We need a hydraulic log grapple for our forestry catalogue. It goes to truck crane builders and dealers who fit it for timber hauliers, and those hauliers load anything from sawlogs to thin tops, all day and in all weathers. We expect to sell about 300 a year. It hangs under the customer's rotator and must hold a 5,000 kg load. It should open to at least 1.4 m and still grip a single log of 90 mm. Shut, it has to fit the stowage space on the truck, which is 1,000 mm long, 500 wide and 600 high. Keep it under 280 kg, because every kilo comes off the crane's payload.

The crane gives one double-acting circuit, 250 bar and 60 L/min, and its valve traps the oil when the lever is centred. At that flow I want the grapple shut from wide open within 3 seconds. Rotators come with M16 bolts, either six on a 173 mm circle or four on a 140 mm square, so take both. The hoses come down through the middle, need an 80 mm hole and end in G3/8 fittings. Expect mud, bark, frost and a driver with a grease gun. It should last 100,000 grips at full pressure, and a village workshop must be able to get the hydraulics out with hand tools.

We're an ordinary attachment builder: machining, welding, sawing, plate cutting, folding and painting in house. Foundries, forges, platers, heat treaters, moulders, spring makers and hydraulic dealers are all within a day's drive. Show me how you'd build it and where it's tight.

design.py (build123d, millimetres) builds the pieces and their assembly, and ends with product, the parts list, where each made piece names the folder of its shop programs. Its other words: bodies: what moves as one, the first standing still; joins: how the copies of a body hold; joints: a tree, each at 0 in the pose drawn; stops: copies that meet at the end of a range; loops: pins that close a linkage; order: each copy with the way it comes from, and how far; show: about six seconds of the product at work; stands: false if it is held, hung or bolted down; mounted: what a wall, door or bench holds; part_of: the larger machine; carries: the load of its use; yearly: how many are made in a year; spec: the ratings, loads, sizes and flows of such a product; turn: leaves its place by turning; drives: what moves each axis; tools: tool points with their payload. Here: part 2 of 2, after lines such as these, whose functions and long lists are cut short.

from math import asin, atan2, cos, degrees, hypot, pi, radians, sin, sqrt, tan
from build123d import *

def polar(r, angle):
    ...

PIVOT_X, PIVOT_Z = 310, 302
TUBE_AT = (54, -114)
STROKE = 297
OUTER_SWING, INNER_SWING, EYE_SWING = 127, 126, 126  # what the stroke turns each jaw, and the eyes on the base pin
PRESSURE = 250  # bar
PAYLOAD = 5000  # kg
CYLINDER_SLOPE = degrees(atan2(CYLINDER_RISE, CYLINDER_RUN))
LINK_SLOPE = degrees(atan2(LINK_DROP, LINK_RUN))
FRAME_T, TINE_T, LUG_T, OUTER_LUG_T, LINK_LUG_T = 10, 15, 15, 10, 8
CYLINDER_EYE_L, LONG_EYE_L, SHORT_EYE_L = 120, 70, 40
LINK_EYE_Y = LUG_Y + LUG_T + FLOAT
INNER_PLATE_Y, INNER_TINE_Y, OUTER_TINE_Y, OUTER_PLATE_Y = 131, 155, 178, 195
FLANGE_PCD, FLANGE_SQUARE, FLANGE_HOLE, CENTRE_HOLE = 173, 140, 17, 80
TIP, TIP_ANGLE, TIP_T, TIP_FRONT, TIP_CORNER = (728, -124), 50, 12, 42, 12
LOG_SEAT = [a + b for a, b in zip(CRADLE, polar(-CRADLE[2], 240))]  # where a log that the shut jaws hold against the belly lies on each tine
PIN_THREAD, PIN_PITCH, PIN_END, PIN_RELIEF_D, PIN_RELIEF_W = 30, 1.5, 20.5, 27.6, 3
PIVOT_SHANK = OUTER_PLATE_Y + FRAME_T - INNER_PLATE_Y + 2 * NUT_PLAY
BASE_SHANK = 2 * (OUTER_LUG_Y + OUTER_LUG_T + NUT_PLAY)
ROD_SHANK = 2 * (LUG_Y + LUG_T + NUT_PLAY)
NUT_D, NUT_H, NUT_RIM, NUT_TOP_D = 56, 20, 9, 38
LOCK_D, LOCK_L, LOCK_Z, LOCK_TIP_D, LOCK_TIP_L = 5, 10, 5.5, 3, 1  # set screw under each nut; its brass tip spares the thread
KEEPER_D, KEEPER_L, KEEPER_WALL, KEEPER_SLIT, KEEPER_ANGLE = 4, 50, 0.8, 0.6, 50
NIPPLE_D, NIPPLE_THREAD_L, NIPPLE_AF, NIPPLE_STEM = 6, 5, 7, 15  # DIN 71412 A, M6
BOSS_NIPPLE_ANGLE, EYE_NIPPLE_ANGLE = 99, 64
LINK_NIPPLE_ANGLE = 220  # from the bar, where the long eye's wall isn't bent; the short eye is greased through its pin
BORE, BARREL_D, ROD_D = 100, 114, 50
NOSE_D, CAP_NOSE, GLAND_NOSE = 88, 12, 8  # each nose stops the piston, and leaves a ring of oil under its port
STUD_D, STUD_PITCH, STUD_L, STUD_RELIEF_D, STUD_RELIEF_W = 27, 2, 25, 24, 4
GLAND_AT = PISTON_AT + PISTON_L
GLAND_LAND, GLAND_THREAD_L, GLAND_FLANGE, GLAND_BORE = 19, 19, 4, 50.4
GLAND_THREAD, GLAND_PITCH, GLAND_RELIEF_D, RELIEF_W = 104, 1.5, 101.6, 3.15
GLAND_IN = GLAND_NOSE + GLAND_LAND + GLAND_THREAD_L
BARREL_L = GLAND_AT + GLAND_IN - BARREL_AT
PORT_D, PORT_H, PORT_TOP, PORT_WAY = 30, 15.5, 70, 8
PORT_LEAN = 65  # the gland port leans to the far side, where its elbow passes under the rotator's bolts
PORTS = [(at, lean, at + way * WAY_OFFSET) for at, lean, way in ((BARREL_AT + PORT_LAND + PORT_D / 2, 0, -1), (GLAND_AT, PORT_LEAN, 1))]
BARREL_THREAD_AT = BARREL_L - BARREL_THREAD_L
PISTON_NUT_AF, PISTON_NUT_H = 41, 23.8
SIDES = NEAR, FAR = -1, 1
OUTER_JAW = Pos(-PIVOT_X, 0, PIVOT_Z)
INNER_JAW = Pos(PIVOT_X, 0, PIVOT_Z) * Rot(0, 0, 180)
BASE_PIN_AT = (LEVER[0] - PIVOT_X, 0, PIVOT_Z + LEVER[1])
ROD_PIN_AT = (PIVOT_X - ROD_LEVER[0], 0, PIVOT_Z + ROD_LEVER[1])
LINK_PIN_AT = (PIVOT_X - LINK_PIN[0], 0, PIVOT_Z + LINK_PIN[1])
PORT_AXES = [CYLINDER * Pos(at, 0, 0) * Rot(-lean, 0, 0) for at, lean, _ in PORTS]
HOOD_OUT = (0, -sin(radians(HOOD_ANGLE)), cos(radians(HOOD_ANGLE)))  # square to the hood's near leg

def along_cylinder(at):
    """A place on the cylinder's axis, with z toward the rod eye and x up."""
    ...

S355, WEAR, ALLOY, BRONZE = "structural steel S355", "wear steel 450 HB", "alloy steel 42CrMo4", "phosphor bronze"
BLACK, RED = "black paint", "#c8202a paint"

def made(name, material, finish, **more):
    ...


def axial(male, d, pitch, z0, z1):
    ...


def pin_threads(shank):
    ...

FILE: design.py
def seal(name, material, grams, finish="black rubber", **more):
    return {"bought": name, "material": material, "finish": finish, "grams": grams, **more}


def copies(name, *numbers):
    return [f"{name}-{n}" for n in numbers]


def put(names, way, travel):
    return {"put": [names] if isinstance(names, str) else names, "from": list(way), "travel": travel}


def pair(name, first, travel):
    """The near copy and the far one, each from its own side."""
    return [put(f"{name}-{first + k}", (0, s, 0), travel) for k, s in enumerate(SIDES)]


def opened(name):
    return {"put": [name], "in_place": "opened"}


def slant(angle):
    x, z = polar(1, angle)
    return x, 0, z


def nut_on(number, side):
    return [put(f"Pin nut-{number}", (0, side, 0), 22), put(f"Set screw-{number}", DOWN, 15)]


def keyed(name, number):
    on_outer_jaw = name in ("Pivot pin-1", "Pivot pin-2", "Base pin-1")
    way = slant(KEEPER_ANGLE) if name.startswith("Link") else (1 if on_outer_jaw else -1, 0, 0)
    return {"group": name.lower(), "steps": [{"put": [name]}, put(f"Dowel-{number}", way, 10)]}


UP, DOWN, ACROSS = (0, 0, 1), (0, 0, -1), (0, 1, 0)
TO_ROD, TO_BASE = slant(CYLINDER_SLOPE), slant(180 + CYLINDER_SLOPE)
PUSH = round(PRESSURE / 10 * pi * BORE**2 / 4)

# All welds are MAG: fillets with legs of 6 to 8 (4 at the ports, 3 at the rating plate), and bevel welds on the cylinder and, dressed flush, at the ends of tubes and
# bosses. Wear steel, barrel and rod are preheated. Frame and jaws are tacked on dummy pins, which pass through all the plates
# of each pivot, lever and link axis and so clock them; each weldment is then bored on its fixture. The beads are left off
# On the cross tubes, the fillets at the base lugs, between the rod lugs and between the inner tines have legs of 10. Those beside the links'
# short eyes have legs of 6, and are laid flat
WELDS = [
    *[("Hood-1", c) for c in ["Doubler-1", "Rating plate-1", *copies("Outer plate", 1, 2), *copies("Inner plate", 1, 2)]],
    *[("Belly plate-1", c) for c in copies("Inner plate", 1, 2)],
    *[("Cross tube-1", c) for name in ("Base lug", "Outer lug", "Tine") for c in copies(name, 1, 2)],
    *[("Cross tube-2", c) for c in [*copies("Rod lug", 1, 2), *copies("Link lug", 1, 2), *copies("Tine", 3, 4), *copies("Cheek", 1, 2)]],
    *[(f"Pivot boss-{n}", f"Tine-{n}") for n in (1, 2, 3, 4)],
    *[w for n in (1, 2) for w in [(f"Pivot boss-{n}", f"Outer lug-{n}"), (f"Pivot boss-{n + 2}", f"Cheek-{n}"),
                                  ("Outer tip plate-1", f"Tine-{n}"), ("Inner tip plate-1", f"Tine-{n + 2}"),
                                  (f"Link bar-{n}", f"Long eye-{n}"), (f"Link bar-{n}", f"Short eye-{n}"), ("Barrel-1", f"Port boss-{n}")]],
    ("Barrel-1", "Base cap-1"), ("Base cap-1", "Cylinder eye-1"), ("Rod-1", "Cylinder eye-2"),
]
PINS = [*copies("Pivot pin", 1, 2, 3, 4), "Base pin-1", "Rod pin-1", *copies("Link pin", 1, 2)]
PRESSED = [
    *zip(copies("Long bush", 1, 2, 3, 4), copies("Pivot boss", 1, 2, 3, 4)),
    *zip(copies("Link bush", 1, 2), copies("Short eye", 1, 2)),
    *zip(copies("Cylinder bush", 1, 2, 3, 4), copies("Cylinder eye", 1, 1, 2, 2)),
    *zip(copies("Short bush", 1, 2, 3, 4), copies("Long eye", 1, 1, 2, 2)),
    *zip(copies("Dowel", *range(1, 9)), PINS),
    *zip(copies("Spring pin", 1, 2), copies("Link pin", 1, 2)),
]

product = {
    "name": "Hydraulic log grapple",
    "yearly": 300,
    "pieces": {
        **made("Hood", S355, BLACK), **made("Doubler", S355, BLACK), **made("Rating plate", S355, BLACK), **made("Outer plate", WEAR, BLACK),
        **made("Inner plate", WEAR, BLACK), **made("Belly plate", S355, BLACK),
        **made("Tine", WEAR, RED), **made("Cheek", WEAR, RED), **made("Outer tip plate", WEAR, RED), **made("Inner tip plate", WEAR, RED),
        **made("Cross tube", S355, RED), **made("Pivot boss", S355, RED),
        **made("Outer lug", WEAR, RED), **made("Base lug", WEAR, RED), **made("Rod lug", WEAR, RED), **made("Link lug", WEAR, RED),
        **made("Link bar", S355, BLACK), **made("Long eye", S355, BLACK), **made("Short eye", S355, BLACK),
        **made("Cylinder eye", S355, BLACK), **made("Base cap", S355, BLACK), **made("Port boss", S355, BLACK),
        **made("Barrel", ALLOY, BLACK, threads=[axial(False, GLAND_THREAD, GLAND_PITCH, BARREL_L, BARREL_THREAD_AT)]),
        **made("Gland", "steel C45", "zinc steel", threads=[axial(True, GLAND_THREAD, GLAND_PITCH, GLAND_NOSE + GLAND_LAND, GLAND_IN - RELIEF_W)]),
        **made("Rod", ALLOY, "chrome"), **made("Piston", "steel C45", "steel"),
        **made("Long bush", BRONZE, "bronze"), **made("Short bush", BRONZE, "bronze"),
        **made("Link bush", BRONZE, "bronze"), **made("Cylinder bush", BRONZE, "bronze"),
        **made("Pivot pin", ALLOY, "chrome", threads=pin_threads(PIVOT_SHANK)),
        **made("Base pin", ALLOY, "chrome", threads=pin_threads(BASE_SHANK)),
        **made("Rod pin", ALLOY, "chrome", threads=pin_threads(ROD_SHANK)),
        **made("Link pin", ALLOY, "chrome"),
        **made("Pin nut", "steel C45", "zinc steel", threads=[axial(False, PIN_THREAD, PIN_PITCH, 0, NUT_H)]),
        # The piston nut is tightened to 800 N m. It and the gland go in with thread locker, which no join names
        "Piston nut": {"bought": "hexagon nut ISO 8673 M27x2, class 10", "material": "steel", "finish": "zinc steel", "grams": 165,
                       "threads": [axial(False, STUD_D, STUD_PITCH, 0, PISTON_NUT_H)]},
        "Set screw": {"bought": "socket set screw M5x10 with brass tip", "material": "steel", "finish": "zinc steel", "grams": 1,
                      "threads": [axial(True, LOCK_D, 0.8, 0, LOCK_TIP_L - LOCK_L)]},
        "Dowel": {"bought": "ISO2338 8x16"},
        "Spring pin": {"bought": "slotted spring pin ISO 8752 4x50", "material": "spring steel", "finish": "blackened steel", "grams": 3},
        "Grease nipple": {"bought": "grease nipple DIN 71412 A M6", "material": "steel", "finish": "zinc steel", "grams": 3,
                          "threads": [axial(True, NIPPLE_D, 1, 0, -NIPPLE_THREAD_L)]},
        "Long grease nipple": {"bought": "grease nipple DIN 71412 A M6, long stem", "material": "steel", "finish": "zinc steel", "grams": 8,
                               "threads": [axial(True, NIPPLE_D, 1, 0, -NIPPLE_THREAD_L)]},
        "Piston seal": seal("double-acting piston seal 100 x 90 x 7.5, polyurethane, 400 bar", "TPU", 12, "blue plastic"),
        "Rod seal": seal("rod U-cup seal 50 x 60 x 7.5, polyurethane, 400 bar", "TPU", 6, "blue plastic"),
        "Wiper": seal("rod wiper 50 x 58 x 7", "rubber NBR", 4),
        "Piston guide ring": seal("split guide band 100 x 97 x 9.8, phenolic fabric with PTFE", "phenolic laminate", 6, "brown plastic", flexible=True),
        "Rod guide ring": seal("split guide band 50 x 53 x 14.8, phenolic fabric with PTFE", "phenolic laminate", 5, "brown plastic", flexible=True),
        "Back-up ring": seal("split back-up ring 95.2 x 100 x 1.3", "PTFE", 2, "white plastic", flexible=True),
        "Piston O-ring": {"bought": "ORING 27.5x2.5", "material": "rubber NBR"},
        "Gland O-ring": {"bought": "ORING 95x3", "material": "rubber NBR"},
    },
    "bodies": {
        "frame": ["Hood-1"],
        "outer jaw": ["Cross tube-1", "Outer tip plate-1", "Base pin-1", "Dowel-5", *copies("Pin nut", 9, 10), *copies("Set screw", 9, 10),
                      *[c for name in ("Tine", "Outer lug", "Base lug", "Pivot boss", "Long bush", "Long grease nipple") for c in copies(name, 1, 2)]],
        "inner jaw": ["Cross tube-2", "Inner tip plate-1", "Rod pin-1", *copies("Dowel", 6, 7, 8), *copies("Pin nut", 11, 12), *copies("Set screw", 11, 12),
                      *[c for name in ("Tine", "Pivot boss", "Long bush", "Long grease nipple", "Grease nipple") for c in copies(name, 3, 4)],
                      *[c for name in ("Cheek", "Rod lug", "Link lug", "Link pin", "Spring pin") for c in copies(name, 1, 2)]],
        **{f"{side} link": [f"Link bar-{n}", f"Long eye-{n}", f"Short eye-{n}", f"Link bush-{n}", *copies("Short bush", 2 * n - 1, 2 * n),
                            f"Grease nipple-{n}"] for n, side in ((1, "near"), (2, "far"))},
        "barrel": ["Barrel-1", "Base cap-1", "Cylinder eye-1", *copies("Port boss", 1, 2), *copies("Cylinder bush", 1, 2), "Grease nipple-5",
                   "Gland-1", "Rod guide ring-1", "Rod seal-1", "Wiper-1", "Gland O-ring-1", "Back-up ring-1"],
        "rod": ["Rod-1", "Cylinder eye-2", *copies("Cylinder bush", 3, 4), "Grease nipple-6",
                "Piston-1", "Piston nut-1", "Piston seal-1", "Piston guide ring-1", "Piston O-ring-1"],
    },
    "joins": [[a, b, "weld"] for a, b in WELDS] + [[a, b, "press"] for a, b in PRESSED],
    # Only the cylinder is driven: the hinges follow it through the loops, and its two stops end their ranges.
    "joints": [
        {"name": "outer jaw", "type": "hinge", "on": "frame", "moves": "outer jaw", "at": [-PIVOT_X, 0, PIVOT_Z], "axis": ACROSS, "range": [0, OUTER_SWING]},
        {"name": "inner jaw", "type": "hinge", "on": "frame", "moves": "inner jaw", "at": [PIVOT_X, 0, PIVOT_Z], "axis": [0, -1, 0], "range": [0, INNER_SWING]},
        {"name": "base eye", "type": "hinge", "on": "outer jaw", "moves": "barrel", "at": BASE_PIN_AT, "axis": ACROSS, "range": [-EYE_SWING, 0]},
        {"name": "cylinder", "type": "slide", "on": "barrel", "moves": "rod", "at": along_cylinder(GLAND_AT).position, "axis": TO_BASE, "range": [0, STROKE]},
        *[{"name": f"{side} link", "type": "hinge", "on": "outer jaw", "moves": f"{side} link",
           "at": [BASE_PIN_AT[0], s * (LINK_EYE_Y + LONG_EYE_L / 2), BASE_PIN_AT[2]], "axis": ACROSS, "range": [-EYE_SWING, 0]}
          for s, side in zip(SIDES, ("near", "far"))],
    ],
    "loops": [
        {"between": ["rod", "inner jaw"], "at": ROD_PIN_AT, "axis": ACROSS},
        *[{"between": [f"{side} link", "inner jaw"], "at": [LINK_PIN_AT[0], s * (LINK_EYE_Y + SHORT_EYE_L / 2), LINK_PIN_AT[2]], "axis": ACROSS}
          for s, side in zip(SIDES, ("near", "far"))],
    ],
    "stops": [{"joint": "cylinder", "at": 0, "between": ["Piston-1", "Gland-1"]}, {"joint": "cylinder", "at": STROKE, "between": ["Piston-1", "Base cap-1"]}],
    # Supply: one double-acting circuit of the crane, 250 bar and 60 L/min, to the two G3/8 ports. Oil at the base port closes the jaws,
    # oil at the gland port opens them, and the crane's centred valve or its emergency stop holds them. Rotator and hoses are
    # the series' extras. A pilot-operated check valve on the base port, to hold the load if a hose bursts, must come with every grapple.
    # Closing gives up to 16 kN m at each jaw, or 23 kN between the meeting tips before the pins' friction, and takes 2.3 s.
    "drives": [{"joint": "cylinder", "by": ["Barrel-1", "Rod-1"], "rated": PUSH, "peak": PUSH, "speed": 127}],
    # Each jaw takes half of the rated load, at the log's seat on its tines. That asks 193 kN of the cylinder's 196 with the jaws shut, where the
    # levers are shortest. A round load that keeps them 15 to 80 degrees open and wedges them, at a friction of 0.3, asks up to 176 kN.
    "tools": [{"on": f"Tine-{n}", "at": (jaw * Pos(LOG_SEAT[0], NEAR * (y + TINE_T / 2), LOG_SEAT[1])).position, "payload_kg": PAYLOAD / 2}
              for n, jaw, y in ((1, OUTER_JAW, OUTER_TINE_Y), (4, INNER_JAW, INNER_TINE_Y))],
    "order": [
        {"group": "hood", "steps": [{"put": ["Hood-1"]}, put("Doubler-1", DOWN, 30), put("Rating plate-1", HOOD_OUT, 20)]},
        {"group": "frame", "steps": [
            {"put": ["Inner plate-1"]}, put("Belly plate-1", (0, FAR, 0), 20), put("Inner plate-2", (0, FAR, 0), 20), put("@hood", UP, 120),
            put("Outer plate-1", DOWN, 30), put("Outer plate-2", DOWN, 30)]},
        {"group": "outer jaw", "steps": [
            {"put": ["Cross tube-1"]}, *pair("Base lug", 1, 140), *pair("Outer lug", 1, 50), *pair("Pivot boss", 1, 20), *pair("Tine", 1, 20),
            put("Outer tip plate-1", slant(TIP_ANGLE), 100), *pair("Long bush", 1, 50), put(copies("Long grease nipple", 1, 2), slant(BOSS_NIPPLE_ANGLE), 30)]},
        {"group": "inner jaw", "steps": [
            {"put": ["Cross tube-2"]}, *pair("Rod lug", 1, 140), *pair("Link lug", 1, 80), *pair("Tine", 3, 45), *pair("Pivot boss", 3, 30), *pair("Cheek", 1, 20),
            put("Inner tip plate-1", slant(180 - TIP_ANGLE), 100), *pair("Long bush", 3, 50), put(copies("Long grease nipple", 3, 4), slant(180 - BOSS_NIPPLE_ANGLE), 30)]},
        *[{"group": f"{side} link", "steps": [
            {"put": [f"Link bar-{n}"]}, put(f"Long eye-{n}", slant(180 - LINK_SLOPE), 20), put(f"Short eye-{n}", slant(-LINK_SLOPE), 20),
            put(f"Short bush-{2 * n - 1}", (0, FAR, 0), 35), put(f"Short bush-{2 * n}", (0, NEAR, 0), 35), put(f"Link bush-{n}", (0, s, 0), 45),
            put(f"Grease nipple-{n}", slant(LINK_NIPPLE_ANGLE - LINK_SLOPE), 10)]}
          for n, s, side in ((1, NEAR, "near"), (2, FAR, "far"))],
        {"group": "gland", "steps": [{"put": ["Gland-1"]}, *map(opened, ["Rod guide ring-1", "Rod seal-1", "Wiper-1", "Back-up ring-1", "Gland O-ring-1"])]},
        {"group": "piston", "steps": [{"put": ["Piston-1"]}, *map(opened, ["Piston O-ring-1", "Piston seal-1", "Piston guide ring-1"])]},
        {"group": "rod", "steps": [
            {"put": ["Rod-1"]}, put("Cylinder eye-2", TO_ROD, 20), *pair("Cylinder bush", 3, 60), put("Grease nipple-6", slant(180 - EYE_NIPPLE_ANGLE + CYLINDER_SLOPE), 10),
            put("@gland", TO_BASE, 110), put("@piston", TO_BASE, 55), put("Piston nut-1", TO_BASE, 30)]},
        # The barrel is honed through with its ports on, and only then is the cap welded in.
        {"group": "barrel", "steps": [{"put": ["Barrel-1"]}, put("Port boss-1", UP, 20), put("Port boss-2", (0, *polar(1, 90 - PORT_LEAN)), 20)]},
        {"group": "cylinder", "steps": [
            {"put": ["@barrel"]}, put("Base cap-1", TO_BASE, 30), put("Cylinder eye-1", TO_BASE, 20), put("Cylinder bush-1", (0, FAR, 0), 60),
            put("Cylinder bush-2", (0, NEAR, 0), 60), put("Grease nipple-5", slant(EYE_NIPPLE_ANGLE + CYLINDER_SLOPE), 10), put("@rod", TO_ROD, 100)]},
        *[keyed(name, n) for n, name in enumerate(PINS, 1)],
        {"put": ["@inner jaw"]},
        {"put": ["@outer jaw"], "turn": {"at": [TUBE_AT[0] - PIVOT_X, 0, PIVOT_Z + TUBE_AT[1]], "axis": ACROSS, "angle": 40}, "path": [[0, 0, 100], [-900, 0, 0]]},
        put("@frame", UP, 300),
        *[step for n, s in zip((1, 2, 3, 4), SIDES * 2) for step in [put(f"@pivot pin-{n}", (0, s, 0), 100), *nut_on(2 * n, -s), *nut_on(2 * n - 1, s)]],
        *[{"put": [f"@{side} link"], "path": [[-100, 0, 10], [-650, 0, 130]]} for side in ("near", "far")],
        *[step for n, s in zip((1, 2), SIDES) for step in [
            {"put": [f"@link pin-{n}"], "path": [[0, -s * 80, 0], [0, 0, 90], [250, 0, 0]]},
            put(f"Spring pin-{n}", slant(KEEPER_ANGLE), 60)]],
        *[put(f"Grease nipple-{n}", (0, -s, 0), 10) for n, s in zip((3, 4), SIDES)],
        {"put": ["@cylinder"], "path": [[0, 0, 60], [-900, 0, 0]]},
        put("@base pin-1", (0, NEAR, 0), 380), *nut_on(9, NEAR), *nut_on(10, FAR),
        put("@rod pin-1", (0, NEAR, 0), 220), *nut_on(11, NEAR), *nut_on(12, FAR),
    ],
    "show": [{"move": {"cylinder": STROKE}, "seconds": 2}, {"move": {"cylinder": 130}, "seconds": 1.5},
             {"move": {"cylinder": 130}, "seconds": 0.5}, {"move": {"cylinder": 0}, "seconds": 2}],
    "carries": [{"on": copies("Tine", 1, 2, 3, 4), "newtons": round(PAYLOAD * 9.81)}],
    "spec": {
        "grams": 244000,
        "size": [890, 452, 520],
        "mates": [["Hood-1", f"PCD {FLANGE_PCD}"], ["Hood-1", f"holes {FLANGE_SQUARE}"], ["Port boss-1", "G3/8"], ["Port boss-2", "G3/8"]],
        "loads": [{"in": "Barrel-1", "bar": PRESSURE}, {"on": "Rod pin-1", "newtons": PUSH, "way": TO_BASE}],
        "flows": [{"of": "oil", "bar": PRESSURE, "in": (axis * Pos(0, 0, PORT_TOP - 3)).position,
                   "out": (axis * Pos(way - at, 0, -(BORE + NOSE_D) / 4)).position, "bore": 5} for axis, (at, _, way) in zip(PORT_AXES, PORTS)],
        "work": [{"drive": "cylinder", "by": "fluid", "out": "outer jaw", "travel": 120, "newtons": 12e6, "rated": PUSH}],
    },
    "stands": False,
    "mounted": ["Hood-1"],
    "part_of": "truck loader crane",
}
